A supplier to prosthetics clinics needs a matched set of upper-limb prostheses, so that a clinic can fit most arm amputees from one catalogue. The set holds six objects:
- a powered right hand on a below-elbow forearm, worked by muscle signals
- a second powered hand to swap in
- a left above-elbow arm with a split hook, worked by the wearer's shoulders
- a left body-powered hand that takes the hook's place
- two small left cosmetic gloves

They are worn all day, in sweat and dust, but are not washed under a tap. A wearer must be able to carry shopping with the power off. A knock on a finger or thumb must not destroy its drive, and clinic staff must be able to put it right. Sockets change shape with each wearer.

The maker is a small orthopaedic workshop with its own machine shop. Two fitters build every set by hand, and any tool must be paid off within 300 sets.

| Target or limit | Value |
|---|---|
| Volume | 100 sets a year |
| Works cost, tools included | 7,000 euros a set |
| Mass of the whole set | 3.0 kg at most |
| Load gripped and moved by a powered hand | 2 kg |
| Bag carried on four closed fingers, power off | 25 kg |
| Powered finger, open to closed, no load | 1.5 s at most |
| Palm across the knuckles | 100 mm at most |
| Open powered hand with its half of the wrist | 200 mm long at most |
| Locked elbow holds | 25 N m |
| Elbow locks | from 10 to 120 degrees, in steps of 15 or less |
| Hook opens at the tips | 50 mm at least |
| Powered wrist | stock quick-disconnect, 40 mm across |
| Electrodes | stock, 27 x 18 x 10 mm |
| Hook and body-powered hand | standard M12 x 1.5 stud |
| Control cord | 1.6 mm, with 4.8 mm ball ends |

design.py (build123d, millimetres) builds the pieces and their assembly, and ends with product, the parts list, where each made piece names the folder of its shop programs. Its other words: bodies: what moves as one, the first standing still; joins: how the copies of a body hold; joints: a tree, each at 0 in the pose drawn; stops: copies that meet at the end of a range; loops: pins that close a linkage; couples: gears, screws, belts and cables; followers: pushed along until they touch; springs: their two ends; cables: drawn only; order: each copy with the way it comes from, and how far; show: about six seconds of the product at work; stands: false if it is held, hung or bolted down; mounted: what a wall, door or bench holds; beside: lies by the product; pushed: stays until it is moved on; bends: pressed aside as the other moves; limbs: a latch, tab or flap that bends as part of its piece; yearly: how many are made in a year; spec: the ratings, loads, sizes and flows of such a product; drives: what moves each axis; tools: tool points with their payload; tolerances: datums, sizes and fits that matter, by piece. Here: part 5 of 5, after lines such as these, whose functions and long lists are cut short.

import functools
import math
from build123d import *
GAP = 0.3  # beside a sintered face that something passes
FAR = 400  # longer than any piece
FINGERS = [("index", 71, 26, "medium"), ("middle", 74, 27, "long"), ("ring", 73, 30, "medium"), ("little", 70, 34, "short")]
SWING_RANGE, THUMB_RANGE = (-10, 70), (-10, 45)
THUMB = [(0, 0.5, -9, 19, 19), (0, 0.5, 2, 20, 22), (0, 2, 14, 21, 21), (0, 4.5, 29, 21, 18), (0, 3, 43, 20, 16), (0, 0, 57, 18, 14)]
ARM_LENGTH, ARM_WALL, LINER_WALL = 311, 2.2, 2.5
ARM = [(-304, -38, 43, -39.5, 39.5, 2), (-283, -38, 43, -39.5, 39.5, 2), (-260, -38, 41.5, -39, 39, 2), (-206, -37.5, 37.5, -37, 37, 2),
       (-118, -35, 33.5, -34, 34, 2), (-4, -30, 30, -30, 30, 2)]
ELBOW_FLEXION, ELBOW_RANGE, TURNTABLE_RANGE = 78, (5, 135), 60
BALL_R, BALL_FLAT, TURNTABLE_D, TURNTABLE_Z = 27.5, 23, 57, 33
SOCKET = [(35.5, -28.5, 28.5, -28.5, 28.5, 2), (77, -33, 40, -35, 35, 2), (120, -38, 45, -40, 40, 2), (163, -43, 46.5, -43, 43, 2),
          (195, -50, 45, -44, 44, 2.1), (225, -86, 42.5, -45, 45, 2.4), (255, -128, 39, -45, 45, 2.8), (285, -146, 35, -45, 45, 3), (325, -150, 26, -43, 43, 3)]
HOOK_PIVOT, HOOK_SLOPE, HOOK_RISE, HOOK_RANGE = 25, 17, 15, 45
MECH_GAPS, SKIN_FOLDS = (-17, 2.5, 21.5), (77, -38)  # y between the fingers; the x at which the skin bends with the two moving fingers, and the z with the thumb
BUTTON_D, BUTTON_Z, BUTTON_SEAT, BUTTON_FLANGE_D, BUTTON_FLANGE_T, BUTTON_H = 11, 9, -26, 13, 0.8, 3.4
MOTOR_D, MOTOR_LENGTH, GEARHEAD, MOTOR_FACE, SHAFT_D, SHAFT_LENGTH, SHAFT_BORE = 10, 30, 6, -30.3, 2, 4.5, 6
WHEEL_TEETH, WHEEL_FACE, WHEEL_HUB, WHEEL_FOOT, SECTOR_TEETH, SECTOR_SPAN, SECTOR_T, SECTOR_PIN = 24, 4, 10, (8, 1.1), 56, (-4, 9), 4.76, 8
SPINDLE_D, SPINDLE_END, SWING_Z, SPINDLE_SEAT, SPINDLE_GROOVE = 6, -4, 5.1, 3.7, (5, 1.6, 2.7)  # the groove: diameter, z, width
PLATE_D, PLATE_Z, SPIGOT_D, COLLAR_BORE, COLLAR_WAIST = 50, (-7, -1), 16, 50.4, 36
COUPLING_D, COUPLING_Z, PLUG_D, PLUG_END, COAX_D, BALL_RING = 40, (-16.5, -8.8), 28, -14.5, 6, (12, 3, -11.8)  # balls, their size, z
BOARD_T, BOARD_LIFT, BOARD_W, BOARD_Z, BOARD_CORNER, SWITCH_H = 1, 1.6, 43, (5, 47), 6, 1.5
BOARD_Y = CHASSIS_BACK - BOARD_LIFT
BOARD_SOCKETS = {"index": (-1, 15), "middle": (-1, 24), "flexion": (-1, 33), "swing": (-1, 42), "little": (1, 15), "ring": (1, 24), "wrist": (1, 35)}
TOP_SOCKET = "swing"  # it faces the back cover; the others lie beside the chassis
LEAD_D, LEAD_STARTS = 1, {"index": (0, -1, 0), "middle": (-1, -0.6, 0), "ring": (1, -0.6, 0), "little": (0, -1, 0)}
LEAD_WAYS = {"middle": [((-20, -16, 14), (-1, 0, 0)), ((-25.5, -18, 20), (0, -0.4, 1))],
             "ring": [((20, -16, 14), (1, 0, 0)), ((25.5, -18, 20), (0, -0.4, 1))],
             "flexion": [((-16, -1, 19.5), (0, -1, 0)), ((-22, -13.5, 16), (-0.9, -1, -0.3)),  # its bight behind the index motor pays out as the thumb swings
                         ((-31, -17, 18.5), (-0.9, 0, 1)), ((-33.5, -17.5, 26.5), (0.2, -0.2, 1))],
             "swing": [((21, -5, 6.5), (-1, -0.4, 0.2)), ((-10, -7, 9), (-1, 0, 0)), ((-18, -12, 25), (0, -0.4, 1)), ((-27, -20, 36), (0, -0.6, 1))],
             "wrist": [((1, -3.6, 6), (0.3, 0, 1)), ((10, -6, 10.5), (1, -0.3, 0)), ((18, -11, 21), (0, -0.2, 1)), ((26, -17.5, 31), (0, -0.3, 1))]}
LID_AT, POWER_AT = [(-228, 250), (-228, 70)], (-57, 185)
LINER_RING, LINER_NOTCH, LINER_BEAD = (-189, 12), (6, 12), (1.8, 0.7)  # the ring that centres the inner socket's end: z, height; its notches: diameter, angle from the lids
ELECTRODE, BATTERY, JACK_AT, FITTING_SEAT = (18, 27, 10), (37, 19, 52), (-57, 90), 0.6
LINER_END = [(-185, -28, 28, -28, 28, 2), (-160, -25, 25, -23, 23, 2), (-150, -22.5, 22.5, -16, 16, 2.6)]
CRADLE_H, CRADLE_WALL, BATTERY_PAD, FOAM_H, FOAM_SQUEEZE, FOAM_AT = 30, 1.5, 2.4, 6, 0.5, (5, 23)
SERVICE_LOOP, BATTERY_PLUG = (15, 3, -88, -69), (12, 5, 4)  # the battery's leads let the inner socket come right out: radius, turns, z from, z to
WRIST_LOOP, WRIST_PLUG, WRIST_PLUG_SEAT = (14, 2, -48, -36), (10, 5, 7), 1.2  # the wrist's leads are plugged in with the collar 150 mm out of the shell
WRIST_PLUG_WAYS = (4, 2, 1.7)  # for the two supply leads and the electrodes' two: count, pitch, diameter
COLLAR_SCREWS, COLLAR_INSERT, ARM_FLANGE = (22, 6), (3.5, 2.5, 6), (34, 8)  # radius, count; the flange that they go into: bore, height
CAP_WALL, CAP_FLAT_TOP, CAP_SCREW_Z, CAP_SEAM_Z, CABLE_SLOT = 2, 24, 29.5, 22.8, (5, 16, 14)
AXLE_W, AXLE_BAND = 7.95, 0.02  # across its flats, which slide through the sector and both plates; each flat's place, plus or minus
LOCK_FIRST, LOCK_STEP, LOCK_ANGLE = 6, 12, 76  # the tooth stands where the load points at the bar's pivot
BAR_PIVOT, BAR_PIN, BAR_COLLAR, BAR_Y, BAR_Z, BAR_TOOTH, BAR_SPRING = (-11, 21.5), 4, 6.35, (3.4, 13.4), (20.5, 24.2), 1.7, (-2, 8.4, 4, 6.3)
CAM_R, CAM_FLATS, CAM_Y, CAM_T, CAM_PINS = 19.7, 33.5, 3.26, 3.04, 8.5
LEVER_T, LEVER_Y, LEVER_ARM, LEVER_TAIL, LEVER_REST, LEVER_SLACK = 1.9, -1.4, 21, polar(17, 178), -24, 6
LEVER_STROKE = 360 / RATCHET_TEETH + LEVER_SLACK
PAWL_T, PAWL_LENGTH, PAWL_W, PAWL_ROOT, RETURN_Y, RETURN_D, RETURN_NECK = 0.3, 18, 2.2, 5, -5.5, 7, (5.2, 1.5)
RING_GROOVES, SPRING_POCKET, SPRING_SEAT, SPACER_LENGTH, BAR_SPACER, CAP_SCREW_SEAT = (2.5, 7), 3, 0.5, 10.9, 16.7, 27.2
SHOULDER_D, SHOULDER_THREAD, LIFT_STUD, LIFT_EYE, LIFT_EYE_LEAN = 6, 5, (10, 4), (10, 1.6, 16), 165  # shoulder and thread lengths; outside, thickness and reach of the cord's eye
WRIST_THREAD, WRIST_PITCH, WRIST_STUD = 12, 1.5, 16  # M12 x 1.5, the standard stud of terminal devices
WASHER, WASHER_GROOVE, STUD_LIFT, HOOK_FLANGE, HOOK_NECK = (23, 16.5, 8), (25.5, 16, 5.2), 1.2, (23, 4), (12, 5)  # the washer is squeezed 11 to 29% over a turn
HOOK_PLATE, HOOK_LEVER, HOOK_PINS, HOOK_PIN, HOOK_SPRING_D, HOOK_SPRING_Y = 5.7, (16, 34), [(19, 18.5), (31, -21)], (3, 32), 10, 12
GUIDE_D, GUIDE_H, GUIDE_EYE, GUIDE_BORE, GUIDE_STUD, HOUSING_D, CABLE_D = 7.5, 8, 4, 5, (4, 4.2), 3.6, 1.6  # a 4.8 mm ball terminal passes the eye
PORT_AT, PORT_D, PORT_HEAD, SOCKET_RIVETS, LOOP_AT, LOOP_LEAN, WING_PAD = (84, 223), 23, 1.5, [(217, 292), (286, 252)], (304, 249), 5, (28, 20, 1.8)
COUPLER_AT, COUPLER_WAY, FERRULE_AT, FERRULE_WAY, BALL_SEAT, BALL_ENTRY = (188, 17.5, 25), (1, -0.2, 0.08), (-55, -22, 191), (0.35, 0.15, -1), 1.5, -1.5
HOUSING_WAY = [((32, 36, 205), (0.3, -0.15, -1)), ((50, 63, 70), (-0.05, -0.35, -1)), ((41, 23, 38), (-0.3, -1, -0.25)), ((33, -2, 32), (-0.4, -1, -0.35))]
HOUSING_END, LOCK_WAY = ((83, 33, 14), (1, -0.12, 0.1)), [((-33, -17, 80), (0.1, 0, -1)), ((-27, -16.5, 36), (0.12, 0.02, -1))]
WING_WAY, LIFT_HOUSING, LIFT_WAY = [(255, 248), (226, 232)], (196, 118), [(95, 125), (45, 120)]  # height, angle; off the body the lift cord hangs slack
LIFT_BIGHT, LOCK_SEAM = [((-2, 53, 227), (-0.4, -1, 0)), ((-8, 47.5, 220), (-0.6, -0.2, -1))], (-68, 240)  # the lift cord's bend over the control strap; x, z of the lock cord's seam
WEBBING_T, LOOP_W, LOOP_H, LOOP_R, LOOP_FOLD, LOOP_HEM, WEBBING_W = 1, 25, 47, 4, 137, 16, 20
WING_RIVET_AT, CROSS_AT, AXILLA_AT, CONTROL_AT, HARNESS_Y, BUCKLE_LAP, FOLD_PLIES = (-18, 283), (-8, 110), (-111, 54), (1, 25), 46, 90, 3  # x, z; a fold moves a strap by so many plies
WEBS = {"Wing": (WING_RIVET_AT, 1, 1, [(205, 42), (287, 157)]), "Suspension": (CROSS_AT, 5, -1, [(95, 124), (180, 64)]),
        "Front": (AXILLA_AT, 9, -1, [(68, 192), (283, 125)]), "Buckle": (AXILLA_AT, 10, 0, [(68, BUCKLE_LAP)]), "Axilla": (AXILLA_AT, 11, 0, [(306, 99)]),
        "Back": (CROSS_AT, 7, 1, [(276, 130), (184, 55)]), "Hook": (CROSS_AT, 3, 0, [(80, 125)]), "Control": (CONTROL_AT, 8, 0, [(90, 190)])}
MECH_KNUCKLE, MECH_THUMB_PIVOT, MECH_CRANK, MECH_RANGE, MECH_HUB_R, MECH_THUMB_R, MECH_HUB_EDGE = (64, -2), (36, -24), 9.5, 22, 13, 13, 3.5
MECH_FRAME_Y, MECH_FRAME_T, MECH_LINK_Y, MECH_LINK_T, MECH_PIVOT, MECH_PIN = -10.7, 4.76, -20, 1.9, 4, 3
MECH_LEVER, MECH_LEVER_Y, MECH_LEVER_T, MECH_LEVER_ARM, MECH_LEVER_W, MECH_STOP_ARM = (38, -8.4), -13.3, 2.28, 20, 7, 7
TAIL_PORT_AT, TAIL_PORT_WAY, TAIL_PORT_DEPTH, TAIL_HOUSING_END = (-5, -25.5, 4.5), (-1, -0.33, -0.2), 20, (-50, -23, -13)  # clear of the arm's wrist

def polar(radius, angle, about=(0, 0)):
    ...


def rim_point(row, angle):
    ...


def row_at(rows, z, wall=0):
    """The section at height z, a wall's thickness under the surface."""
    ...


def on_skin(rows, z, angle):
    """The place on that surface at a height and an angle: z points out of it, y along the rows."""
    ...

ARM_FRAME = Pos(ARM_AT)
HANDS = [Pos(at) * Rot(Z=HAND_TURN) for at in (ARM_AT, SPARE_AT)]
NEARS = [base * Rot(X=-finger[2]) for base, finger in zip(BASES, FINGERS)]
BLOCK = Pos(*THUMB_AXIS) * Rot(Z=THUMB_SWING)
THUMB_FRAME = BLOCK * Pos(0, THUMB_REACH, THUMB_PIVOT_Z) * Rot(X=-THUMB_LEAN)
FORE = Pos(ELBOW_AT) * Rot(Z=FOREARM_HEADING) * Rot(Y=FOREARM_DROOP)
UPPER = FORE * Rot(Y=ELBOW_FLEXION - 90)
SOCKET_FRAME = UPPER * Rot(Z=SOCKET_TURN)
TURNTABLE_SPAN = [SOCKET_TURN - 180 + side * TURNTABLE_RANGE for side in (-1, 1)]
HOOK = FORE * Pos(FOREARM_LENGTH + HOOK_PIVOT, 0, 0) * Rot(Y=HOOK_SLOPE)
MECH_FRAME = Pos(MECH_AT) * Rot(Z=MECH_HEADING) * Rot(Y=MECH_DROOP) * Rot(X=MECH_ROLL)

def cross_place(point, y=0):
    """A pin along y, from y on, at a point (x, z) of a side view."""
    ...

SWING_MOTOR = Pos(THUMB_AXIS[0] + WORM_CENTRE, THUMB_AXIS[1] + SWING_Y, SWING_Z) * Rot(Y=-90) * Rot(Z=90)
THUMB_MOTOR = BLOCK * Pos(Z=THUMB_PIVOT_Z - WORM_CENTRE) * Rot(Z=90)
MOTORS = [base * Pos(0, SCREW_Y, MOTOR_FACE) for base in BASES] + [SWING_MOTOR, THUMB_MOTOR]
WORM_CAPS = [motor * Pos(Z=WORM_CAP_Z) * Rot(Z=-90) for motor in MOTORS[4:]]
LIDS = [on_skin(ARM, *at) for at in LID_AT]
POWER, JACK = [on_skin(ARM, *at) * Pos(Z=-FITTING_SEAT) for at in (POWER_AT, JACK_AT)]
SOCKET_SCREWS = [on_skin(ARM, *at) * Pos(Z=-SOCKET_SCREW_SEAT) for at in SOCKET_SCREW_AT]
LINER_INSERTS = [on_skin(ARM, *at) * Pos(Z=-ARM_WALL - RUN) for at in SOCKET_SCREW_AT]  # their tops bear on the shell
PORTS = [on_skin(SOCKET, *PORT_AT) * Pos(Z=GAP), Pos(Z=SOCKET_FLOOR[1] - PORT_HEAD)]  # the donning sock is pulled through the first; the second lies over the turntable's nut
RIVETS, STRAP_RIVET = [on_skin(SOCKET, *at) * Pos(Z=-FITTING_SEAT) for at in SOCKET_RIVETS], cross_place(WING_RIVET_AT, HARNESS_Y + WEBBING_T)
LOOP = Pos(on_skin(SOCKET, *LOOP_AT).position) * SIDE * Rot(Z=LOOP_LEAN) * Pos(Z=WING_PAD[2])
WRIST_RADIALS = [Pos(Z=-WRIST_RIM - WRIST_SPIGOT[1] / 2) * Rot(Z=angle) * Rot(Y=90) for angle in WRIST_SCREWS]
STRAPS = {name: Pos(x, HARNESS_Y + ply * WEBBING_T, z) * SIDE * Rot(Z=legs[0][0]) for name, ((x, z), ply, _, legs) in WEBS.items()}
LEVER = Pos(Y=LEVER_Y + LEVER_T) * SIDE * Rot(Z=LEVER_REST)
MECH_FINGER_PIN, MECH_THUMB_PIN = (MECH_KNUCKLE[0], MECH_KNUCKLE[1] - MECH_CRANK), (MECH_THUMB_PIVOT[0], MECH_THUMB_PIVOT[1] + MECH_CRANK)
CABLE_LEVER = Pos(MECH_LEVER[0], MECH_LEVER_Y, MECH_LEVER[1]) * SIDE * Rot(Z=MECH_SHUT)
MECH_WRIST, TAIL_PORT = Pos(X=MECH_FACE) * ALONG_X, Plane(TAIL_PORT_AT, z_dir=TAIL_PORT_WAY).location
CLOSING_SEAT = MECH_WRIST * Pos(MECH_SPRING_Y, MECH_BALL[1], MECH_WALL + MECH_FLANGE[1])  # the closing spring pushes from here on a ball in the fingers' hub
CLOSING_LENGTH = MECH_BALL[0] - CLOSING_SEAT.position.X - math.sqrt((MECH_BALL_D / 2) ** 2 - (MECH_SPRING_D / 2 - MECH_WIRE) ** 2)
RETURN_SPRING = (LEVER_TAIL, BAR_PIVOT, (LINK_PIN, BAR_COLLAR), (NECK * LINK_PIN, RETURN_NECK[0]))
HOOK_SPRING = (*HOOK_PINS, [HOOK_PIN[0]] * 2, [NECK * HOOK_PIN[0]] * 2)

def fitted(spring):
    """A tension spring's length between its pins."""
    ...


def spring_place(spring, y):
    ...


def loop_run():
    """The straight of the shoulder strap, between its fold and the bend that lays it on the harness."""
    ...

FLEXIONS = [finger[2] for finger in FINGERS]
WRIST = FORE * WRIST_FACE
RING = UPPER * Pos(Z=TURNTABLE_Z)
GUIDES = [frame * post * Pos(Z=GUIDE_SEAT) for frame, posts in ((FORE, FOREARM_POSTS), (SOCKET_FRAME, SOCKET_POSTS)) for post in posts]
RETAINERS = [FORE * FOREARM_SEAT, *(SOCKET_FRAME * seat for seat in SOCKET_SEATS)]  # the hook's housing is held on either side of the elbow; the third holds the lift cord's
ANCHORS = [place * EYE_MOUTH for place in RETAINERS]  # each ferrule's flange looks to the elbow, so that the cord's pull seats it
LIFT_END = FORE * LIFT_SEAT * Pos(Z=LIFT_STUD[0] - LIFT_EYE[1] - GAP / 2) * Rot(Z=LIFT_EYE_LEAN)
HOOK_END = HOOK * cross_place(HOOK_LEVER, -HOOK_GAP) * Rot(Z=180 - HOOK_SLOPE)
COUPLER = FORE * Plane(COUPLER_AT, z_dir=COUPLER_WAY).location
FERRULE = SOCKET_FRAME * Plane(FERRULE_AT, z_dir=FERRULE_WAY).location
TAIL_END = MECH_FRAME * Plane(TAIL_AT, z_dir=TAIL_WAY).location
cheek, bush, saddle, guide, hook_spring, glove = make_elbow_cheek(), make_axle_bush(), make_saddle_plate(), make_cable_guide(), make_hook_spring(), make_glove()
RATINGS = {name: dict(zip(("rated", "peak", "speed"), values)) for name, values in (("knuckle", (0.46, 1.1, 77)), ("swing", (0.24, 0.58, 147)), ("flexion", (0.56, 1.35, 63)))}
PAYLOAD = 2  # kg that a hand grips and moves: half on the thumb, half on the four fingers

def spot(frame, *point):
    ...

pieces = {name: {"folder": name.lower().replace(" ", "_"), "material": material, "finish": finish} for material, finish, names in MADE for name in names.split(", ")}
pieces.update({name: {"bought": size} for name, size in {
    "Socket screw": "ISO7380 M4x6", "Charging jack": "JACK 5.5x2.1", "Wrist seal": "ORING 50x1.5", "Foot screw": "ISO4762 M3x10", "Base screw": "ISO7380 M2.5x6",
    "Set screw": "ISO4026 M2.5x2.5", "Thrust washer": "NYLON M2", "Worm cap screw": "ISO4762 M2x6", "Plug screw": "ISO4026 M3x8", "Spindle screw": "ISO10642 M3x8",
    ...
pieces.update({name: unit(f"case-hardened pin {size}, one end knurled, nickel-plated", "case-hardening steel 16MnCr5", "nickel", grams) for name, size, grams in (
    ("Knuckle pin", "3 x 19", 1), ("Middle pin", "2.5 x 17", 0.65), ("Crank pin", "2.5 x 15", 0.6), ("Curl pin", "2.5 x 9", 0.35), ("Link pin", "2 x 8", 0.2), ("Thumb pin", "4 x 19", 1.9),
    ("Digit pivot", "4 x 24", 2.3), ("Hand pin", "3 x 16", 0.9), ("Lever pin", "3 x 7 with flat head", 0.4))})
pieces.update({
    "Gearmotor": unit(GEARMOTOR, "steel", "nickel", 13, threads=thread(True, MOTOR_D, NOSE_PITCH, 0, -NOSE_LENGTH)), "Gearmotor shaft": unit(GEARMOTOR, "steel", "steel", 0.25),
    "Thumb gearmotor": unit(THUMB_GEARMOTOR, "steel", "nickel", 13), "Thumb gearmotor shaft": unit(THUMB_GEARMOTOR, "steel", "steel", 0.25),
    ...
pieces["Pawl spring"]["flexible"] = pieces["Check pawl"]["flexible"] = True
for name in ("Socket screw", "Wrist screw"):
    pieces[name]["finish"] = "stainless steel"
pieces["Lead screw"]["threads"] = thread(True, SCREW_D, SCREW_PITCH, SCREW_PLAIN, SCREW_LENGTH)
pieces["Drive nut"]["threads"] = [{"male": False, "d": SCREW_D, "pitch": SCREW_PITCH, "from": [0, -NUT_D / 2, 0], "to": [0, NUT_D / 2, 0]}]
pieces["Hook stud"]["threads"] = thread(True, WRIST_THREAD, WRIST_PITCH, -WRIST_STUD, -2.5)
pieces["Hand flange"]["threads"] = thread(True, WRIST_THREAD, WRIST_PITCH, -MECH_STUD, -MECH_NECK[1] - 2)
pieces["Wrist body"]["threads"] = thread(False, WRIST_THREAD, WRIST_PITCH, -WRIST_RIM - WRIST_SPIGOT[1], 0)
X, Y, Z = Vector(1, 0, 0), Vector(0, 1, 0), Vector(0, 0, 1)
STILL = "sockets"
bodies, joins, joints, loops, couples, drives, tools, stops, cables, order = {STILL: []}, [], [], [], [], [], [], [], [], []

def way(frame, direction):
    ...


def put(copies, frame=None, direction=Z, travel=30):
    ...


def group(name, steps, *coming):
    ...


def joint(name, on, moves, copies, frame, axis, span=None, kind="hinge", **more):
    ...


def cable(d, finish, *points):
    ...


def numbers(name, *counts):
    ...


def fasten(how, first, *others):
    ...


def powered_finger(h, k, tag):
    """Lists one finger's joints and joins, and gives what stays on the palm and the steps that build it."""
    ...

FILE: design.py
def powered_thumb(h, tag):
    """Lists the thumb's joints and joins, and gives what stays on the palm, the steps of the swing drive and those of the thumb."""
    hand, block, thumb = HANDS[h], HANDS[h] * BLOCK, HANDS[h] * THUMB_FRAME
    housing, wheel, clutch, spindle, spindle_screw, pivot, stop, cover, sector, shell, pad = (f"{piece}-{h + 1}" for piece in (
        "Swing housing", "Swing wheel", "Tolerance ring", "Swing spindle", "Spindle screw", "Pivot block", "Thumb stop", "Thenar cover", "Thumb sector", "Thumb", "Thumb pad"))
    hub, hub_clutch, pin = (f"{piece}-{h + 1}" for piece in ("Thumb hub", "Thumb tolerance ring", "Thumb pin"))
    motors, shafts, worms, caps, dowels, housing_screws, cover_screws = (numbers(piece, 2 * h + 1, 2 * h + 2) for piece in (
        "Thumb gearmotor", "Thumb gearmotor shaft", "Worm", "Worm cap", "Housing dowel", "Housing screw", "Thenar screw"))
    washers, spindle_pin = numbers("Thrust washer", 6 * h + 5, 6 * h + 6), f"Link pin-{5 * h + 5}"
    cap_screws = [numbers("Worm cap screw", n, n + 1) for n in (4 * h + 1, 4 * h + 3)]
    mounts = [[motors[k], washers[k], caps[k], *cap_screws[k]] for k in (0, 1)]
    set_screws, drive_pin = numbers("Set screw", 7 * h + 5, 7 * h + 6, 7 * h + 7), f"Middle pin-{5 * h + 5}"
    joint(tag + "thumb swing", tag + "palm", tag + "thumb base", [pivot, wheel, clutch, spindle, spindle_screw, spindle_pin, stop, cover, *mounts[1], *cover_screws, *set_screws[1:]],
          block * Pos(Z=SWING_Z), Z, SWING_RANGE)
    joint(tag + "thumb flexion", tag + "thumb base", tag + "thumb", [shell, pad, sector, hub, hub_clutch, pin, drive_pin], thumb, X, THUMB_RANGE,
          after={f"{tag}{name} knuckle": -flexion for name, _, flexion, _ in FINGERS[:2]})  # it closes on these two fingers unless they are open
    for k, (axis, on, gear, ratio) in enumerate((("swing", "palm", wheel, WHEEL_TEETH), ("flexion", "thumb base", sector, SECTOR_TEETH))):
        joint(f"{tag}{axis} worm", tag + on, f"{tag}{axis} rotor", [worms[k], shafts[k]], hand * MOTORS[4 + k], Z)
        couples.append({"follows": f"{tag}{axis} worm", "drive": f"{tag}thumb {axis}", "ratio": ratio, "between": [worms[k], gear]})
        drives.append({"joint": f"{tag}thumb {axis}", "by": [motors[k], shafts[k]], **RATINGS[axis]})
        fasten("press", worms[k], shafts[k])
    stops.extend({"joint": tag + "thumb swing", "at": end, "between": [spindle_pin, housing]} for end in SWING_RANGE)
    stops.extend({"joint": tag + "thumb flexion", "at": end, "between": pair} for end, pair in zip(THUMB_RANGE, ([shell, pivot], [sector, stop])))
    fasten("press", clutch, wheel, spindle)  # a knock on the thumb turns it here, and spares the teeth
    fasten("press", pivot, spindle_pin, stop)
    fasten("press", shell, pin, drive_pin)
    fasten("press", hub, pin, drive_pin)
    fasten("press", hub_clutch, sector, hub)  # and a lean on it turns it here; it is pushed back by hand
    fasten("press", f"Wrist plate-{h + 1}", *dowels)
    fasten("glue", shell, pad)
    tools.append({"on": pad, "at": spot(thumb, *THUMB[-1][:3]), "payload_kg": PAYLOAD / 2})

    def worm_drive(k, *coming):
        axis = hand * WORM_CAPS[k]
        drive = [put([motors[k], shafts[k]]), put(washers[k], axis, Z, 8), put(worms[k], axis, Z, 8)]
        return [*group(f"{tag}worm drive {k + 1}", drive, *coming), put(caps[k], axis, Z, 6), put(cap_screws[k], axis, Z, 10), put(set_screws[k], axis, -Y, 6)]

    gears = [put(housing), *worm_drive(0, hand, -X, 50), *group(tag + "swing wheel", [put(wheel), put(clutch, hand, Z, 8)], hand, Y, 25)]
    swing = [put(dowels, hand, Z, 8), *group(tag + "swing drive", gears, hand, Z, 20), put(housing_screws, hand, Z, 20)]
    clutched = [put(sector), put(hub_clutch, thumb, X, 6), put(hub, thumb, X, 6)]
    steps = [put(pivot), put(spindle, block, -Z, 8), put(spindle_pin, block, Z, 10), put(spindle_screw, block, Z, 50), put(stop, block, X, 15),
             *worm_drive(1, block, Z, 45), put(cover, block, -Z, 50), put(cover_screws, block, X, 14),
             *group(tag + "thumb shell", [put(shell), *group(tag + "sector", clutched, thumb, -Y, 25), put(drive_pin, thumb, X, 22), put(pad, thumb, -Y + Z / 2, 25)], block, Y, 35),
             put(pin, thumb, X, 24)]
    return [housing, *dowels, *mounts[0], set_screws[0], *housing_screws], swing, [*group(tag + "thumb unit", steps, hand, Z, 19), put(set_screws[2], hand, Y, 25)]


def hand_wiring(h, tag):
    """A flat five-way lead from each motor and its encoder, and the flat four-way loom from the coaxial plug, each to its socket at an edge of the board."""
    hand, palm = HANDS[h], tag + "palm"

    def socket(name):
        side, z = BOARD_SOCKETS[name]
        return palm, hand, (side * (BOARD_W / 2 - 0.5), BOARD_Y - BOARD_T - 1.5 if name == TOP_SOCKET else BOARD_Y + 1.5, z), -side * X

    for k, (name, *_) in enumerate(FINGERS):
        start = (palm, hand * MOTORS[k], (0, -MOTOR_D / 2, 3 - MOTOR_LENGTH), LEAD_STARTS[name])
        cable(LEAD_D, "red plastic", start, *((palm, hand, *point) for point in LEAD_WAYS.get(name, ())), socket(name))
    for name, start in (("swing", (palm, hand * SWING_MOTOR, (-2, 0, -MOTOR_LENGTH), -Z - X)),
                        ("flexion", (tag + "thumb base", hand * THUMB_MOTOR, (-MOTOR_D / 2, 0, 2 - MOTOR_LENGTH), -X)),
                        ("wrist", (palm, hand, (0, -3.4, PLATE_Z[1] - 0.3), Z))):
        cable(LEAD_D, "red plastic", start, *((palm, hand, *point) for point in LEAD_WAYS[name]), socket(name))


def powered_hand(h, tag):
    """Lists one powered hand, and gives the steps that fit out its collar and those that build the hand on it."""
    hand = HANDS[h]
    collar, socket, plug, seal, plate, chassis, board, switch, button, back, front = (f"{piece}-{h + 1}" for piece in (
        "Wrist collar", "Disconnect socket", "Disconnect plug", "Wrist seal", "Wrist plate", "Chassis", "Control board", "Mode switch", "Mode button", "Back cover", "Palm cover"))
    spacers, board_screws, cover_screws = (numbers(piece, 2 * h + 1, 2 * h + 2) for piece in ("Board spacer", "Board screw", "Cover screw"))
    cover_screws.append(f"Long cover screw-{h + 1}")
    feet, key = numbers("Foot screw", *range(4 * h + 1, 4 * h + 5)), f"Plug screw-{h + 1}"
    palm = [plate, plug, key, chassis, board, switch, back, front, *feet, *spacers, *board_screws, *cover_screws]
    joint(tag + "wrist", STILL, tag + "palm", palm, hand * Pos(Z=BALL_RING[2]), Z, holds_by=[socket, plug])
    joint(tag + "mode button", tag + "palm", tag + "button", [button], hand * Pos(0, BUTTON_SEAT - BUTTON_H / 4, BUTTON_Z), Y, (0, GAP), "slide",
          holds_by="hand")
    stops.extend({"joint": tag + "mode button", "at": end, "between": [button, other]} for end, other in ((0, back), (GAP, switch)))
    fixed, swing, thumb = powered_thumb(h, tag)
    palm += fixed
    # The plate is screwed on to the plug and keyed before anything is wired; every lead is plugged in before the back cover goes on.
    steps = [put(seal, hand, Z, 8), put(plate, hand, Z, 15), put(key, hand, Z, 12), *swing, put(chassis, hand, Z, 30), put(feet, hand, Z, 12)]
    for k in range(len(FINGERS)):
        fixed, finger = powered_finger(h, k, tag)
        palm += fixed
        steps += finger
    steps += [put(spacers, hand, -Y, 8), *group(tag + "board", [put(board), put(switch, hand, -Y, 5)], hand, -Y, 15), put(board_screws, hand, -Y, 10),
              put(front, hand, Y, 70), *thumb, *group(tag + "back", [put(back), put(button, hand, Y, 12)], hand, -Y, 40), put(cover_screws, hand, Y, 55)]
    fasten("press", collar, socket)
    fasten("solder", board, switch)
    hand_wiring(h, tag)
    return [put(collar), put([socket, plug], hand, -Z, 20)], steps


def service_loop(loop, lane, start):
    """A lead's slack, coiled in the forearm beside the other leads."""
    radius, turns, low, high = loop
    return [(STILL, ARM_FRAME, (*polar(radius + 2 * lane, start + a), low + (high - low) * a / (360 * turns)), (*polar(1, start + a + 90), 0.1)) for a in range(60, 360 * turns, 60)]


def wrist_lead(lane, start):
    """From an angle in the forearm through its coil and its way in the wrist's plug to the coupling's contacts."""
    x, face = (lane - 0.5) * WRIST_PLUG_WAYS[1], COUPLING_Z[0] + WRIST_PLUG_SEAT
    return [*service_loop(WRIST_LOOP, lane, start), *((STILL, HANDS[0], (x, 0, z), Z) for z in (face - WRIST_PLUG[2], face))]


def powered_forearm():
    shell, liner, count = "Forearm shell-1", "Inner socket-1", range(1, COLLAR_SCREWS[1] + 1)
    foam = [{"put": [copy], "path": [[0, 0, CRADLE_H + FOAM_H - z], [BATTERY[0], 0, 0]]}  # in between the cradle's hooks, then down
            for copy, z in zip(("Battery pad-1", *numbers("Battery collar", 1, 2)), (0, *FOAM_AT))]
    steps = [put(liner), *(put(f"Socket insert-{n}", place, Z, 6) for n, place in enumerate(LINER_INSERTS, 1)),
             *(put(f"Electrode sleeve-{n}", place, Z, 8) for n, place in enumerate(LIDS, 1)), *foam, put("Battery-1", ARM_FRAME, Z, 65),
             *group("forearm shell", [put(shell), put(numbers("Collar insert", *count), ARM_FRAME, Z, 22), put("Power button-1", POWER, Z, 20),
                                      put("Charging jack-1", JACK, Z, 20), put("Jack cap-1", JACK, Z, 8)], ARM_FRAME, Z, 220)]
    for n, place in enumerate(SOCKET_SCREWS, 1):
        steps.append(put(f"Socket screw-{n}", place, Z, 8))
        fasten("press", liner, f"Socket insert-{n}")  # knurled and set hot
    for n, lid in enumerate(LIDS, 1):
        steps += [*group(f"electrode {n}", [put(f"Electrode-{n}"), put(f"Electrode pad-{n}", lid, Z, 5)], lid, Z, 15), put(f"Electrode lid-{n}", lid, -Y, 60)]
        fasten("glue", f"Electrode pad-{n}", f"Electrode-{n}")
        fasten("snap", f"Electrode lid-{n}", shell)
        fasten("glue", liner, f"Electrode sleeve-{n}", f"Battery collar-{n}")
        fasten("press", f"Electrode sleeve-{n}", f"Electrode-{n}")
        fasten("press", f"Battery collar-{n}", "Battery-1")
        angle = LID_AT[n - 1][1]  # the lead is slack, so that it is unplugged outside the window
        notch = [tuple(rim_point(row_at(ARM, LINER_RING[0] + end * LINER_RING[1] / 2, ARM_WALL + 2), angle + LINER_NOTCH[1])) for end in (-1, 1)]
        cable(LEAD_D, "grey plastic", (STILL, ARM_FRAME * lid, (0, ELECTRODE[1] / 2, -3.4), Y),
              *((STILL, ARM_FRAME, at, Z) for at in (*notch, (*polar(27, angle - 25), -115), (*polar(26, angle - 25), -65))), *wrist_lead(n, angle - 25))
    top = LINER_END[-1][0] + BATTERY_PAD + BATTERY[2] + BATTERY_PLUG[2]
    for finish, side, end, at in (("red plastic", 1, POWER, (-2.5, 0, -15)), ("black plastic", 0, JACK, (-1.6, -1.6, -13)), ("yellow plastic", -1, JACK, (1.6, -1.6, -13))):
        cable(1.6, finish, (STILL, ARM_FRAME, (4 * side, 0, top), Z + X), *service_loop(SERVICE_LOOP, side, 0), (STILL, ARM_FRAME * end, at, Z))
    cable(1.6, "red plastic", (STILL, ARM_FRAME * POWER, (2.5, 0, -15), -Z), *wrist_lead(0, POWER_AT[1] + 120))
    cable(1.6, "black plastic", (STILL, ARM_FRAME * JACK, (-1.6, 1.6, -13), -Z), *wrist_lead(-1, JACK_AT[1] + 45))
    fasten("press", "Charging jack-1", "Jack cap-1")
    fasten("press", shell, *numbers("Collar insert", *count))  # knurled and set hot
    fasten("press", "Disconnect socket-1", "Wrist plug-1")
    fasten("glue", liner, "Battery pad-1")
    fasten("snap", "Battery-1", liner)
    collar, hand = powered_hand(0, "")
    return [*steps, *group("collar", [*collar, put("Wrist plug-1", ARM_FRAME, -Z, 10)], ARM_FRAME, Z, 25), put(numbers("Collar screw", *count), ARM_FRAME, Z, 25), *hand]

def cable_arm():
    joint("turntable", STILL, "elbow frame", ["Turntable plate-1", "Friction disc-1", "Turntable washer-1", "Turntable nut-1", "Axle spacer-1", "Bar pin-1", "Bar spacer-1", "Bar spring-1",
                                              "Return spring-1", "Elbow cap-1", *numbers("Cheek screw", 1, 2, 3, 4), *numbers("Elbow cheek", 1, 2), *numbers("Axle bush", 1, 2),
                                              *numbers("Cap screw", 1, 2), *numbers("Disc spring", 1, 2), "Stop pin-1", "Check pawl-1", *numbers("Pawl screw", 1, 2)],
          RING, Z, TURNTABLE_SPAN, holds_by=["Friction disc-1", "Turntable ring-1"])
    joint("lock cable", "elbow frame", "lock lever", ["Lock lever-1", "Pawl spring-1", "Tail pin-1"], UPPER * Pos(Y=LEVER_Y + 1), -Y, (0, LEVER_STROKE))
    joint("alternator", "elbow frame", "alternator cam", ["Alternator cam-1", "Alternator ratchet-1", *numbers("Cam pin", 1, 2)], UPPER * Pos(Y=CAM_Y), -Y)
    joint("lock", "elbow frame", "lock bar", ["Lock bar-1"], UPPER * cross_place(BAR_PIVOT, BAR_SPRING[1]), -Z, (0, 11))
    joint("elbow", "elbow frame", "forearm", ["Cable forearm-1", "Elbow axle-1", "Lock sector-1", "Wrist body-1", "Friction washer-1", "Ball coupling-1", *numbers("Saddle plate", 1, 2),
                                              *numbers("Axle screw", 1, 2), *numbers("Wrist screw", 1, 2, 3), *numbers("Cable guide", 1, 2), *numbers("Guide insert", 1, 2), *numbers("Axle plug", 1, 2),
                                              "Cable retainer-1", "Retainer nut-1", "Housing ferrule-1", *numbers("Axle collar", 1, 2), "Lift stud-1", "Eye terminal-1"],
          UPPER, -Y, [a - ELBOW_FLEXION for a in ELBOW_RANGE], after={"lock cable": LEVER_STROKE}, holds_by="hand")  # the lock bar holds it, or else the lift cord
    joint("hook wrist", "forearm", "hook", ["Hook stud-1", "Fixed hook finger-1", "Hook bush-1", "Spring pin-2", *numbers("Hook spring", 1, 2)], WRIST, Z,
          (-180, 360 * (WRIST_STUD - STUD_LIFT) / WRIST_PITCH), "screw", pitch=WRIST_PITCH, comes_out=True,
          holds_by=["Friction washer-1", "Hook stud-1"])  # a friction wrist over its first turn; with its ball unhooked the hook screws out, and the hand takes its place
    joint("hook", "hook", "hook finger", ["Moving hook finger-1", "Hook screw-1", "Spring pin-1", "Swivel terminal-1"], HOOK, -Y, (0, HOOK_RANGE))
    fasten("glue", "Turntable ring-1", "Upper socket-1")
    fasten("glue", "Cable forearm-1", "Wrist body-1", *numbers("Saddle plate", 1, 2))
    fasten("sew", "Shoulder loop-1", "Upper socket-1")  # through holes that are pierced at the fitting
    fasten("sew", "Wing strap-1", "Hook strap-1", "Suspension strap-1")  # one box seam through the five plies of the cross
    fasten("sew", "Front strap-1", "Suspension strap-1", "Back strap-1")
    fasten("sew", "Suspension strap-1", "Shoulder loop-1")
    fasten("sew", "Axilla strap-1", "Buckle strap-1", "Back strap-1")
    fasten("sew", "Control strap-1", "Back strap-1")
    fasten("clamp", "Buckle-1", "Front strap-1", "Buckle strap-1")
    fasten("solder", "Lock lever-1", "Pawl spring-1")
    fasten("weld", "Hook stud-1", "Fixed hook finger-1")
    fasten("press", "Upper socket-1", *numbers("Port plug", 1, 2))
    fasten("press", "Cable forearm-1", *numbers("Axle plug", 1, 2))
    fasten("press", "Fixed hook finger-1", "Hook bush-1")
    fasten("stake", "Swivel terminal-1", "Moving hook finger-1")
    fasten("glue", "Cable guide-4", "Guide liner-1")
    fasten("press", "Lock lever-1", "Tail pin-1")
    fasten("press", "Turntable plate-1", "Stop pin-1")
    for n, finger in ((1, "Moving hook finger-1"), (2, "Fixed hook finger-1")):
        fasten("press", f"Elbow cheek-{n}", f"Axle bush-{n}", "Bar pin-1")
        fasten("press", f"Cam pin-{n}", "Alternator cam-1", "Alternator ratchet-1")
        fasten("press", f"Spring pin-{n}", finger)

    def strap_end(name, heading):
        return STILL, SOCKET_FRAME * STRAPS[name], (WEBS[name][3][0][1], 0, -CABLE_D / 2), heading

    def over_socket(at, height, heading):
        return STILL, SOCKET_FRAME * on_skin(SOCKET, *at), (0, 0, height), heading

    eye, cord = (0, 0, GUIDE_EYE), "#e8e2d6 plastic"
    hook_top, housing_end = (STILL, ANCHORS[1], (0, 0, GUIDE_D), -Z), ("forearm", FORE, *HOUSING_END)
    cable(CABLE_D, cord, strap_end("Hook", X - Z / 4), (STILL, RETAINERS[1], (6, 16, 15), X + Y / 2 - Z), hook_top)  # the hook's cable
    cable(HOUSING_D, "stainless steel", hook_top, (STILL, ANCHORS[1], (0, 0, -7), -Z), (STILL, SOCKET_FRAME, *HOUSING_WAY[0]), (STILL, GUIDES[2], eye, -Y),
          *((STILL, SOCKET_FRAME, *point) for point in HOUSING_WAY[1:]), *(("forearm", ANCHORS[0], (0, 0, z), Z) for z in (-7, GUIDE_D)), ("forearm", GUIDES[0], eye, Y), housing_end)
    cable(CABLE_D, cord, housing_end, *(("forearm", COUPLER, (0, 0, z), Z) for z in (-13, -4.5)))
    cable(CABLE_D, cord, *(("forearm", COUPLER, (0, 0, BALL_SEAT + z), Z) for z in (-1, 7)), ("forearm", GUIDES[1], eye, Y),
          *(("hook finger", HOOK_END, (x, 0, 3), -X) for x in (14, 6)))  # the hook's own tail
    lift_top, lift_mouth = over_socket(LIFT_HOUSING, 2.4, X / 3 - Y), (STILL, ANCHORS[2], (0, 0, -7), -Z)
    cable(CABLE_D, cord, strap_end("Control", X), *((STILL, SOCKET_FRAME, *point) for point in LIFT_BIGHT), lift_top)  # the lift cord, ahead of the axle on the inner side
    cable(HOUSING_D, "stainless steel", lift_top, (STILL, ANCHORS[2], (0, 0, GUIDE_D), -Z), lift_mouth)
    cable(CABLE_D, cord, lift_mouth, *(over_socket(at, 4, -Y) for at in LIFT_WAY), *(("forearm", LIFT_END, (LIFT_EYE[2] - x, 0, LIFT_EYE[1] / 2), -X) for x in (0, 7)))
    hanger, loop = (STILL, FERRULE, (0, 0, -13), Z), SOCKET_FRAME * LOOP * Pos(Y=-WING_PAD[1] / 2)
    crest, down = polar(LOOP_R - 1, 90 - LOOP_FOLD, (LOOP_H, -LOOP_R)), polar(1, -LOOP_FOLD)
    cable(CABLE_D, cord, (STILL, SOCKET_FRAME, (LOCK_SEAM[0], HARNESS_Y, LOCK_SEAM[1]), Z - X - Y / 2),
          *((STILL, loop, (0, *polar(run, -LOOP_FOLD, crest)), -Vector(0, *down)) for run in (loop_run() - LOOP_W, 0)),
          *((STILL, loop, (0, y, -1), -Y) for y in (LOOP_H, 0)), (STILL, SOCKET_FRAME * RIVETS[1], (0, 0, CABLE_D), -Y),
          *((STILL, SOCKET_FRAME, tuple((on_skin(SOCKET, *at) * Pos(Z=4)).position), FERRULE_WAY) for at in WING_WAY), hanger, (STILL, FERRULE, (0, 0, 13), Z),
          (STILL, GUIDES[3], eye, -Y), *((STILL, SOCKET_FRAME, *point) for point in LOCK_WAY), ("elbow frame", UPPER, (BALL_R, LEVER_Y + LEVER_T / 2, CABLE_SLOT[2] + 3), (-0.4, 0, -1)),
          ("lock lever", UPPER * LEVER, (LEVER_ARM, 2.8, LEVER_T / 2), Y))  # the lock cord
    cable(CABLE_D, cord, (STILL, SOCKET_FRAME, (LOCK_SEAM[0] - 2, HARNESS_Y, LOCK_SEAM[1] - 4), -Z - X / 2 - Y / 2), hanger)  # its spare length, for adjustment

    def cheek(n, inward):
        return [put(f"Elbow cheek-{n}"), put(f"Axle bush-{n}", UPPER, inward, 10)]

    def fittings(shell, guides, retainers):
        fasten("press", shell, *numbers("Guide insert", *guides))  # knurled and set hot
        steps = [put(f"{piece}-{n}", GUIDES[n - 1], Z, 8) for n in guides for piece in ("Guide insert", "Cable guide")]
        for n in retainers:
            fasten("press", f"Cable retainer-{n}", f"Housing ferrule-{n}")
            steps += [put(f"Retainer nut-{n}", RETAINERS[n - 1], -Z, 8), put(f"Cable retainer-{n}", RETAINERS[n - 1], Z, 8), put(f"Housing ferrule-{n}", ANCHORS[n - 1], -Z, 9)]
        return steps

    forearm = [put("Cable forearm-1"), *fittings("Cable forearm-1", (1, 2), [1]), put("Wrist body-1", WRIST, Z, 20),
               *(put(f"Wrist screw-{n}", WRIST * place, Z, 12) for n, place in enumerate(WRIST_RADIALS, 1))]
    hook = [put("Fixed hook finger-1"), put("Hook stud-1", WRIST, -Z, 10), put("Hook bush-1", HOOK, -Y, 15), put("Moving hook finger-1", HOOK, Z - Y, 30), put("Hook screw-1", HOOK, Y, 15),
            put("Swivel terminal-1", HOOK, Y, 10), put(numbers("Spring pin", 1, 2), HOOK, Y, 35), put("Hook spring-1", HOOK, -Y, 12), put("Hook spring-2", HOOK, Y, 12)]
    harness = [put("Front strap-1"), put("Buckle strap-1", SOCKET_FRAME, Y, 5), put("Buckle-1", SOCKET_FRAME * STRAPS["Front"], -X, 120),
               *(put(f"{name} strap-1", SOCKET_FRAME, Y, 8) for name in ("Back", "Axilla", "Control"))]
    socket = [put("Upper socket-1"), *(put(f"Port plug-{n}", SOCKET_FRAME * place, Z, 10) for n, place in enumerate(PORTS, 1)), *fittings("Upper socket-1", (3, 4), (2, 3)),
              put("Guide liner-1", GUIDES[3], Y, 9),
              *(put(copy, SOCKET_FRAME * place, Z, 10) for copy, place in zip(("Socket rivet-1", "Eye rivet-1"), RIVETS)), put("Shoulder loop-1", SOCKET_FRAME * LOOP, Y, 40),
              *(put(copy, SOCKET_FRAME, Y, 10) for copy in ("Hook strap-1", "Wing strap-1", "Strap rivet-1")), put("Suspension strap-1", SOCKET_FRAME, X, 130),
              *group("axilla loop", harness, SOCKET_FRAME, Y, 15)]
    return [*cheek(1, Y), put(["Bar pin-1", "Axle spacer-1"], UPPER, Y, 15), put("Bar spacer-1", UPPER, Y, 40), put("Return spring-1", UPPER, Y, 35),
            *group("lock lever", [put("Lock lever-1"), put("Pawl spring-1", UPPER, Y, 8), put("Tail pin-1", UPPER, -Y, 8)], UPPER, Y, 30),
            *group("alternator", [put("Alternator cam-1"), put(numbers("Cam pin", 1, 2), UPPER, -Y, 6), put("Alternator ratchet-1", UPPER, -Y, 6)], UPPER, Y, 30),
            put("Lock sector-1", UPPER, Y, 42), put("Lock bar-1", UPPER, Y, 20), *group("outer cheek", cheek(2, -Y), UPPER, Y, 15), put("Bar spring-1", UPPER, Z, 10),
            {"group": "top plate", "steps": [put("Turntable plate-1"), put("Check pawl-1", UPPER, -Z, 5), put(numbers("Pawl screw", 1, 2), UPPER, -Z, 8)]},
            {"put": ["@top plate"], "path": [[travel * v for v in way(UPPER, heading)] for travel, heading in ((5, Z), (22, Z + X / 2))]},
            put(numbers("Cheek screw", 1, 2, 3, 4), UPPER, Z, 14), put("Elbow cap-1", UPPER, -Z, 65),
            put("Cap screw-1", UPPER, X, 14), put("Cap screw-2", UPPER, -X, 14), put("Axle collar-1", FORE, -Y, 5), put("Axle collar-2", FORE, Y, 5),
            put("Elbow axle-1", FORE, Y, 65), put("Saddle plate-1", FORE, -Y, 6), put("Saddle plate-2", FORE, Y, 6),
            *group("forearm", forearm, FORE, X, 70), put("Axle screw-1", FORE, -Y, 16), put("Axle screw-2", FORE, Y, 16),  # the plates' glue sets with the axle clamped in them
            put("Axle plug-1", FORE, -Y, 6), put("Axle plug-2", FORE, Y, 6), put("Eye terminal-1", FORE, -Y, 5), put("Lift stud-1", FORE, -Y, 18),
            *(put(copy, UPPER, Z, 22) for copy in ("Stop pin-1", "Friction disc-1", "Turntable ring-1", "Turntable washer-1", "Disc spring-1", "Disc spring-2", "Turntable nut-1")),
            put("Friction washer-1", WRIST, Z, 5), *group("hook", hook, WRIST, Z, 20), *group("socket", socket, UPPER, Z, 25),
            put(["Cable coupler-1", "Ball coupling-1"], FORE, X + Y + Z, 20)]


def mechanical_hand():
    def at(point):
        return MECH_FRAME * Pos(point[0], MECH_FRAME_Y, point[1])

    def comes(copies, direction, travel=30):
        return put(copies, MECH_FRAME, direction, travel)

    joint("hand fingers", STILL, "finger pair", ["Finger pair-1", "Digit pivot-1", "Digit pivot-3", "Spring ball-1", "Hand pin-1"], at(MECH_KNUCKLE), -Y, (0, MECH_RANGE))
    joint("hand thumb", STILL, "hand thumb", ["Hand thumb-1", "Digit pivot-2", "Hand pin-2"], at(MECH_THUMB_PIVOT), Y)
    joint("hand link pivot", "finger pair", "hand link", ["Hand link-1"], MECH_FRAME * cross_place(MECH_FINGER_PIN, MECH_LINK_Y), Z)
    loops.append({"between": ["hand link", "hand thumb"], "at": spot(MECH_FRAME * cross_place(MECH_THUMB_PIN, MECH_LINK_Y)), "axis": way(MECH_FRAME, Y)})
    lever = MECH_FRAME * CABLE_LEVER
    joint("hand cable", STILL, "hand lever", ["Hand lever-1"], lever * Pos(Z=MECH_LEVER_T / 2), Z)
    loops.append({"type": "slot", "between": ["hand lever", "hand thumb"], "at": spot(MECH_FRAME * cross_place(MECH_THUMB_PIN, MECH_LEVER_Y - MECH_LEVER_T / 2)),
                  "axis": way(MECH_FRAME, Y), "along": way(lever, X)})
    fasten("weld", "Hand flange-1", "Hand frame-1")
    fasten("glue", "Hand skin-1", "Thumb skin-1")
    fasten("press", "Hand flange-1", "Anchor pin-1")
    fasten("press", "Hand frame-1", "Lever stop-1", "Lever pin-1")
    fasten("press", "Finger pair-1", "Digit pivot-1", "Digit pivot-3", "Hand pin-1")
    fasten("press", "Hand thumb-1", "Digit pivot-2", "Hand pin-2")
    port, housing_end = (STILL, MECH_FRAME * TAIL_PORT), (STILL, MECH_FRAME, TAIL_HOUSING_END, (-1, 0.2, -0.25))
    cable(CABLE_D, "stainless steel", ("hand lever", lever, (MECH_LEVER_ARM, 2.5, MECH_LEVER_T / 2), Y), *((*port, (0, 0, -TAIL_PORT_DEPTH - z), Z) for z in (3, 0)))
    cable(HOUSING_D, "stainless steel", *((*port, (0, 0, z), Z) for z in (-TAIL_PORT_DEPTH, 0)), housing_end)
    cable(CABLE_D, "stainless steel", housing_end, *((STILL, TAIL_END, (0, 0, z), Z) for z in (-7, 1)))
    return [put("Hand frame-1"), comes("Hand flange-1", -X), comes("Anchor pin-1", X, 8), comes(["Lever stop-1", "Hand lever-1"], -Y), comes("Lever pin-1", -Y),
            comes("Hand thumb-1", -Z), comes("Digit pivot-2", -Y), comes("Hand link-1", X + Z / 2),
            comes("Hand pin-2", -Y), comes("Closing spring-1", X, 60),
            *group("finger pair", [put("Finger pair-1"), comes("Spring ball-1", -X, 15), comes("Digit pivot-3", Y)], MECH_FRAME, X), comes(["Digit pivot-1", "Hand pin-1"], -Y, 45),
            comes("Hand body-1", Z, 80), comes(numbers("Stud screw", 1, 2), -X), comes("Hand palm-1", -Z, 80), comes("Stud screw-3", -X), comes("Cover screw-5", -Z),
            {"put": ["Hand skin-1"], "along": "Hand body-1"}, {"put": ["Thumb skin-1"], "along": "Hand thumb-1"}, comes("Ball end-1", -X)]


def pulls(copy, frame, spring, y, first, second):
    start = frame * spring_place(spring, y)
    return {"copy": copy, "from": [first, spot(start)], "to": [second, spot(start, 0, 0, fitted(spring))]}


def sleeve_of(name, copy, x, z, pivot, axis):
    """What lies ahead of x and under z of the mechanical hand's skin, and goes with the digit in it."""
    return {"name": name, "of": copy, "box": [[x, -FAR, -FAR], [FAR, MECH_GAPS[1], z]], "at": spot(MECH_FRAME * cross_place(pivot, MECH_LINK_Y)),
            "axis": way(MECH_FRAME, axis), "range": [0, MECH_RANGE + 4]}


def grip(fingers, swing, flexion, tags=("", "spare ")):
    """Both powered hands with their knuckles at these angles from straight."""
    return {tag + name: value for tag in tags for name, value in (
        *((finger[0] + " knuckle", angle - finger[2]) for finger, angle in zip(FINGERS, fingers)), ("thumb swing", swing), ("thumb flexion", flexion))}


order += powered_forearm() + group("spare hand on collar", sum(powered_hand(1, "spare "), []), Pos()) + group("cable arm", cable_arm(), Pos())
order += group("mechanical hand", mechanical_hand(), Pos()) + [put(numbers("Glove", 1, 2), Pos())]
bar_seat = (*BAR_SPRING[:2], BAR_Z[1] - SPRING_SEAT)

product = {
    "name": "Upper-limb prosthesis range: powered hand and forearm, cable arm with hook, mechanical hand, cosmetic gloves",
    "yearly": 100,
    # Every thread in metal, but the lead screws, the studs of hook and hand and the turntable's locking nut, is set with sealing threadlocker. Screws, worms and pins are greased.
    "pieces": pieces, "bodies": bodies, "joins": joins, "joints": joints, "loops": loops, "couples": couples, "drives": drives, "tools": tools,
    "limbs": [sleeve_of("finger sleeves", "Hand skin-1", SKIN_FOLDS[0], FAR, MECH_KNUCKLE, -Y), sleeve_of("thumb sleeve", "Thumb skin-1", -FAR, SKIN_FOLDS[1], MECH_THUMB_PIVOT, Y)],
    "followers": [*({"joint": name, "between": [name, copy], "pushed": True} for name, copy in (("finger sleeves", "Finger pair-1"), ("thumb sleeve", "Hand thumb-1"))),
                  {"joint": "alternator", "between": ["Alternator ratchet-1", "Pawl spring-1"], "pushed": True},
                  {"joint": "lock", "between": ["Lock bar-1", "Alternator cam-1"], "toward": -1}],
    "stops": [*stops, *({"joint": "hook", "at": end, "between": ["Moving hook finger-1", "Fixed hook finger-1"]} for end in (0, HOOK_RANGE)),
              *({"joint": "lock cable", "at": end, "between": ["Lock lever-1", "Bar spacer-1"]} for end in (0, LEVER_STROKE)),
              {"joint": "elbow", "at": ELBOW_RANGE[0] - ELBOW_FLEXION, "between": ["Lock sector-1", "Lock bar-1"]},
              {"joint": "hand fingers", "at": MECH_RANGE, "between": ["Hand lever-1", "Lever stop-1"]},
              {"joint": "hand fingers", "at": 0, "between": ["finger sleeves", "thumb sleeve"]},
              *({"joint": "turntable", "at": end, "between": ["Stop pin-1", "Turntable ring-1"]} for end in TURNTABLE_SPAN)],
    "bends": [["Pawl spring-1", "Alternator ratchet-1"], ["Check pawl-1", "Alternator ratchet-1"],
              *([f"{name} strap-1", "Cable forearm-1"] for name in ("Front", "Buckle", "Axilla", "Back", "Control")),
              *(["Back strap-1", copy] for copy in ("Saddle plate-1", "Lift stud-1", "Eye terminal-1")),
              ["Hand skin-1", "Finger pair-1"], ["Hand skin-1", "Hand thumb-1"], ["Thumb skin-1", "Hand thumb-1"]],
    "springs": [{"copy": "Bar spring-1", "from": ["lock bar", spot(UPPER, *bar_seat)], "to": ["elbow frame", spot(UPPER * Pos(Z=BAR_SPRING[3]), *bar_seat)]},
                pulls("Return spring-1", UPPER, RETURN_SPRING, RETURN_Y, "lock lever", "elbow frame"),
                pulls("Hook spring-1", HOOK, HOOK_SPRING, -HOOK_SPRING_Y, "hook finger", "hook"),
                pulls("Hook spring-2", HOOK, HOOK_SPRING, HOOK_SPRING_Y, "hook finger", "hook"),
                {"copy": "Closing spring-1", "from": [STILL, spot(MECH_FRAME * CLOSING_SEAT)], "to": ["finger pair", spot(MECH_FRAME * CLOSING_SEAT, 0, 0, CLOSING_LENGTH)]}],
    # 7.4 V, 1.8 A, and 4.4 A with all motors at their limit: battery, power button, wrist plug, coaxial slip ring, wrist loom, J7 and the 6 A fuse F1.
    # The capped jack feeds only the battery's own charge controller, by the yellow lead; a plug in it breaks the load's return.
    # 3.3 V, 50 mA: regulator U5, for controller U4 and the encoders. The power button is the stop: it cuts all six drives, which then lock themselves.
    # Motors, held to 0.74 A by their bridges' shunts: index J1 and middle J2 on U1, little J5 and ring J6 on U2, thumb flexion J3 and swing J4 on U3.
    # Each five-way lead also brings the motor's Hall encoder to U4, which counts from the open end, or in thumb flexion from the sector's stop. The two electrodes reach U4 by their leads, the slip ring and J7.
    # The hand on its collar takes the same supply once it is set in a forearm.
    # The hook's cable hangs on the hook strap, the lift cord on the control strap, and the lock cord is sewn to the suspension strap, beyond the elastic.
    # The board's plugs, solder joints, the cords' crimps in their levers and their hangers on the harness are not drawn
    "cables": cables,
    "order": order,
    "tolerances": {"Elbow axle": {"features": [{"at": spot(Rot(Z=angle), AXLE_W / 2, 0, 0), "place": AXLE_BAND} for angle in range(0, 360, 90)]}},
    # The first pull of the lock cable frees the elbow, and the second locks it.
    "show": [{"move": {**grip((0, 0, 0, 0), 60, -10), "lock cable": LEVER_STROKE, "hook": HOOK_RANGE, "hand fingers": MECH_RANGE}, "seconds": 1},
             {"move": {**grip((39, 41, 80, 80), 0, 4), "elbow": 4 * LOCK_STEP, "hook": 0, "hand fingers": 0}, "seconds": 1.3},
             {"move": {"wrist": 70, "spare wrist": 70, "turntable": 20, "hook wrist": 30}, "seconds": 0.9},
             {"move": {**grip((0, 80, 80, 80), 60, 10), "hook": HOOK_RANGE / 2}, "seconds": 1},
             {"move": {"wrist": 0, "spare wrist": 0, "turntable": 0, "hook wrist": 0}, "seconds": 0.9},
             {"move": {**grip(FLEXIONS, 0, 0), "elbow": 0, "hook": 0}, "seconds": 1.2},
             *({"move": {"lock cable": pull}, "seconds": 0.2} for pull in (0, LEVER_STROKE, 0))],
    "stands": False, "mounted": ["Upper socket-1", "Hand flange-1"], "beside": ["Inner socket-1", "Wrist collar-2", "Glove-1", "Glove-2"],
    "spec": {"grams": 2600,
             "volts": 7.4, "mates": [["Hook stud-1", "M12x1.5"], ["Hand flange-1", "M12x1.5"]],
             # The locked elbow, and a 25 kg bag on the four fingers
             "loads": [{"joint": "elbow", "newton_metres": 25},
                       *({"on": copy, "newtons": 60, "way": way(HANDS[0] * near, -Y), "at": spot(HANDS[0] * near, 0, 7.5, 25)}
                         for copy, near in zip([*numbers("Near segment", 1, 2, 3), "Little near segment-1"], NEARS))]},
}
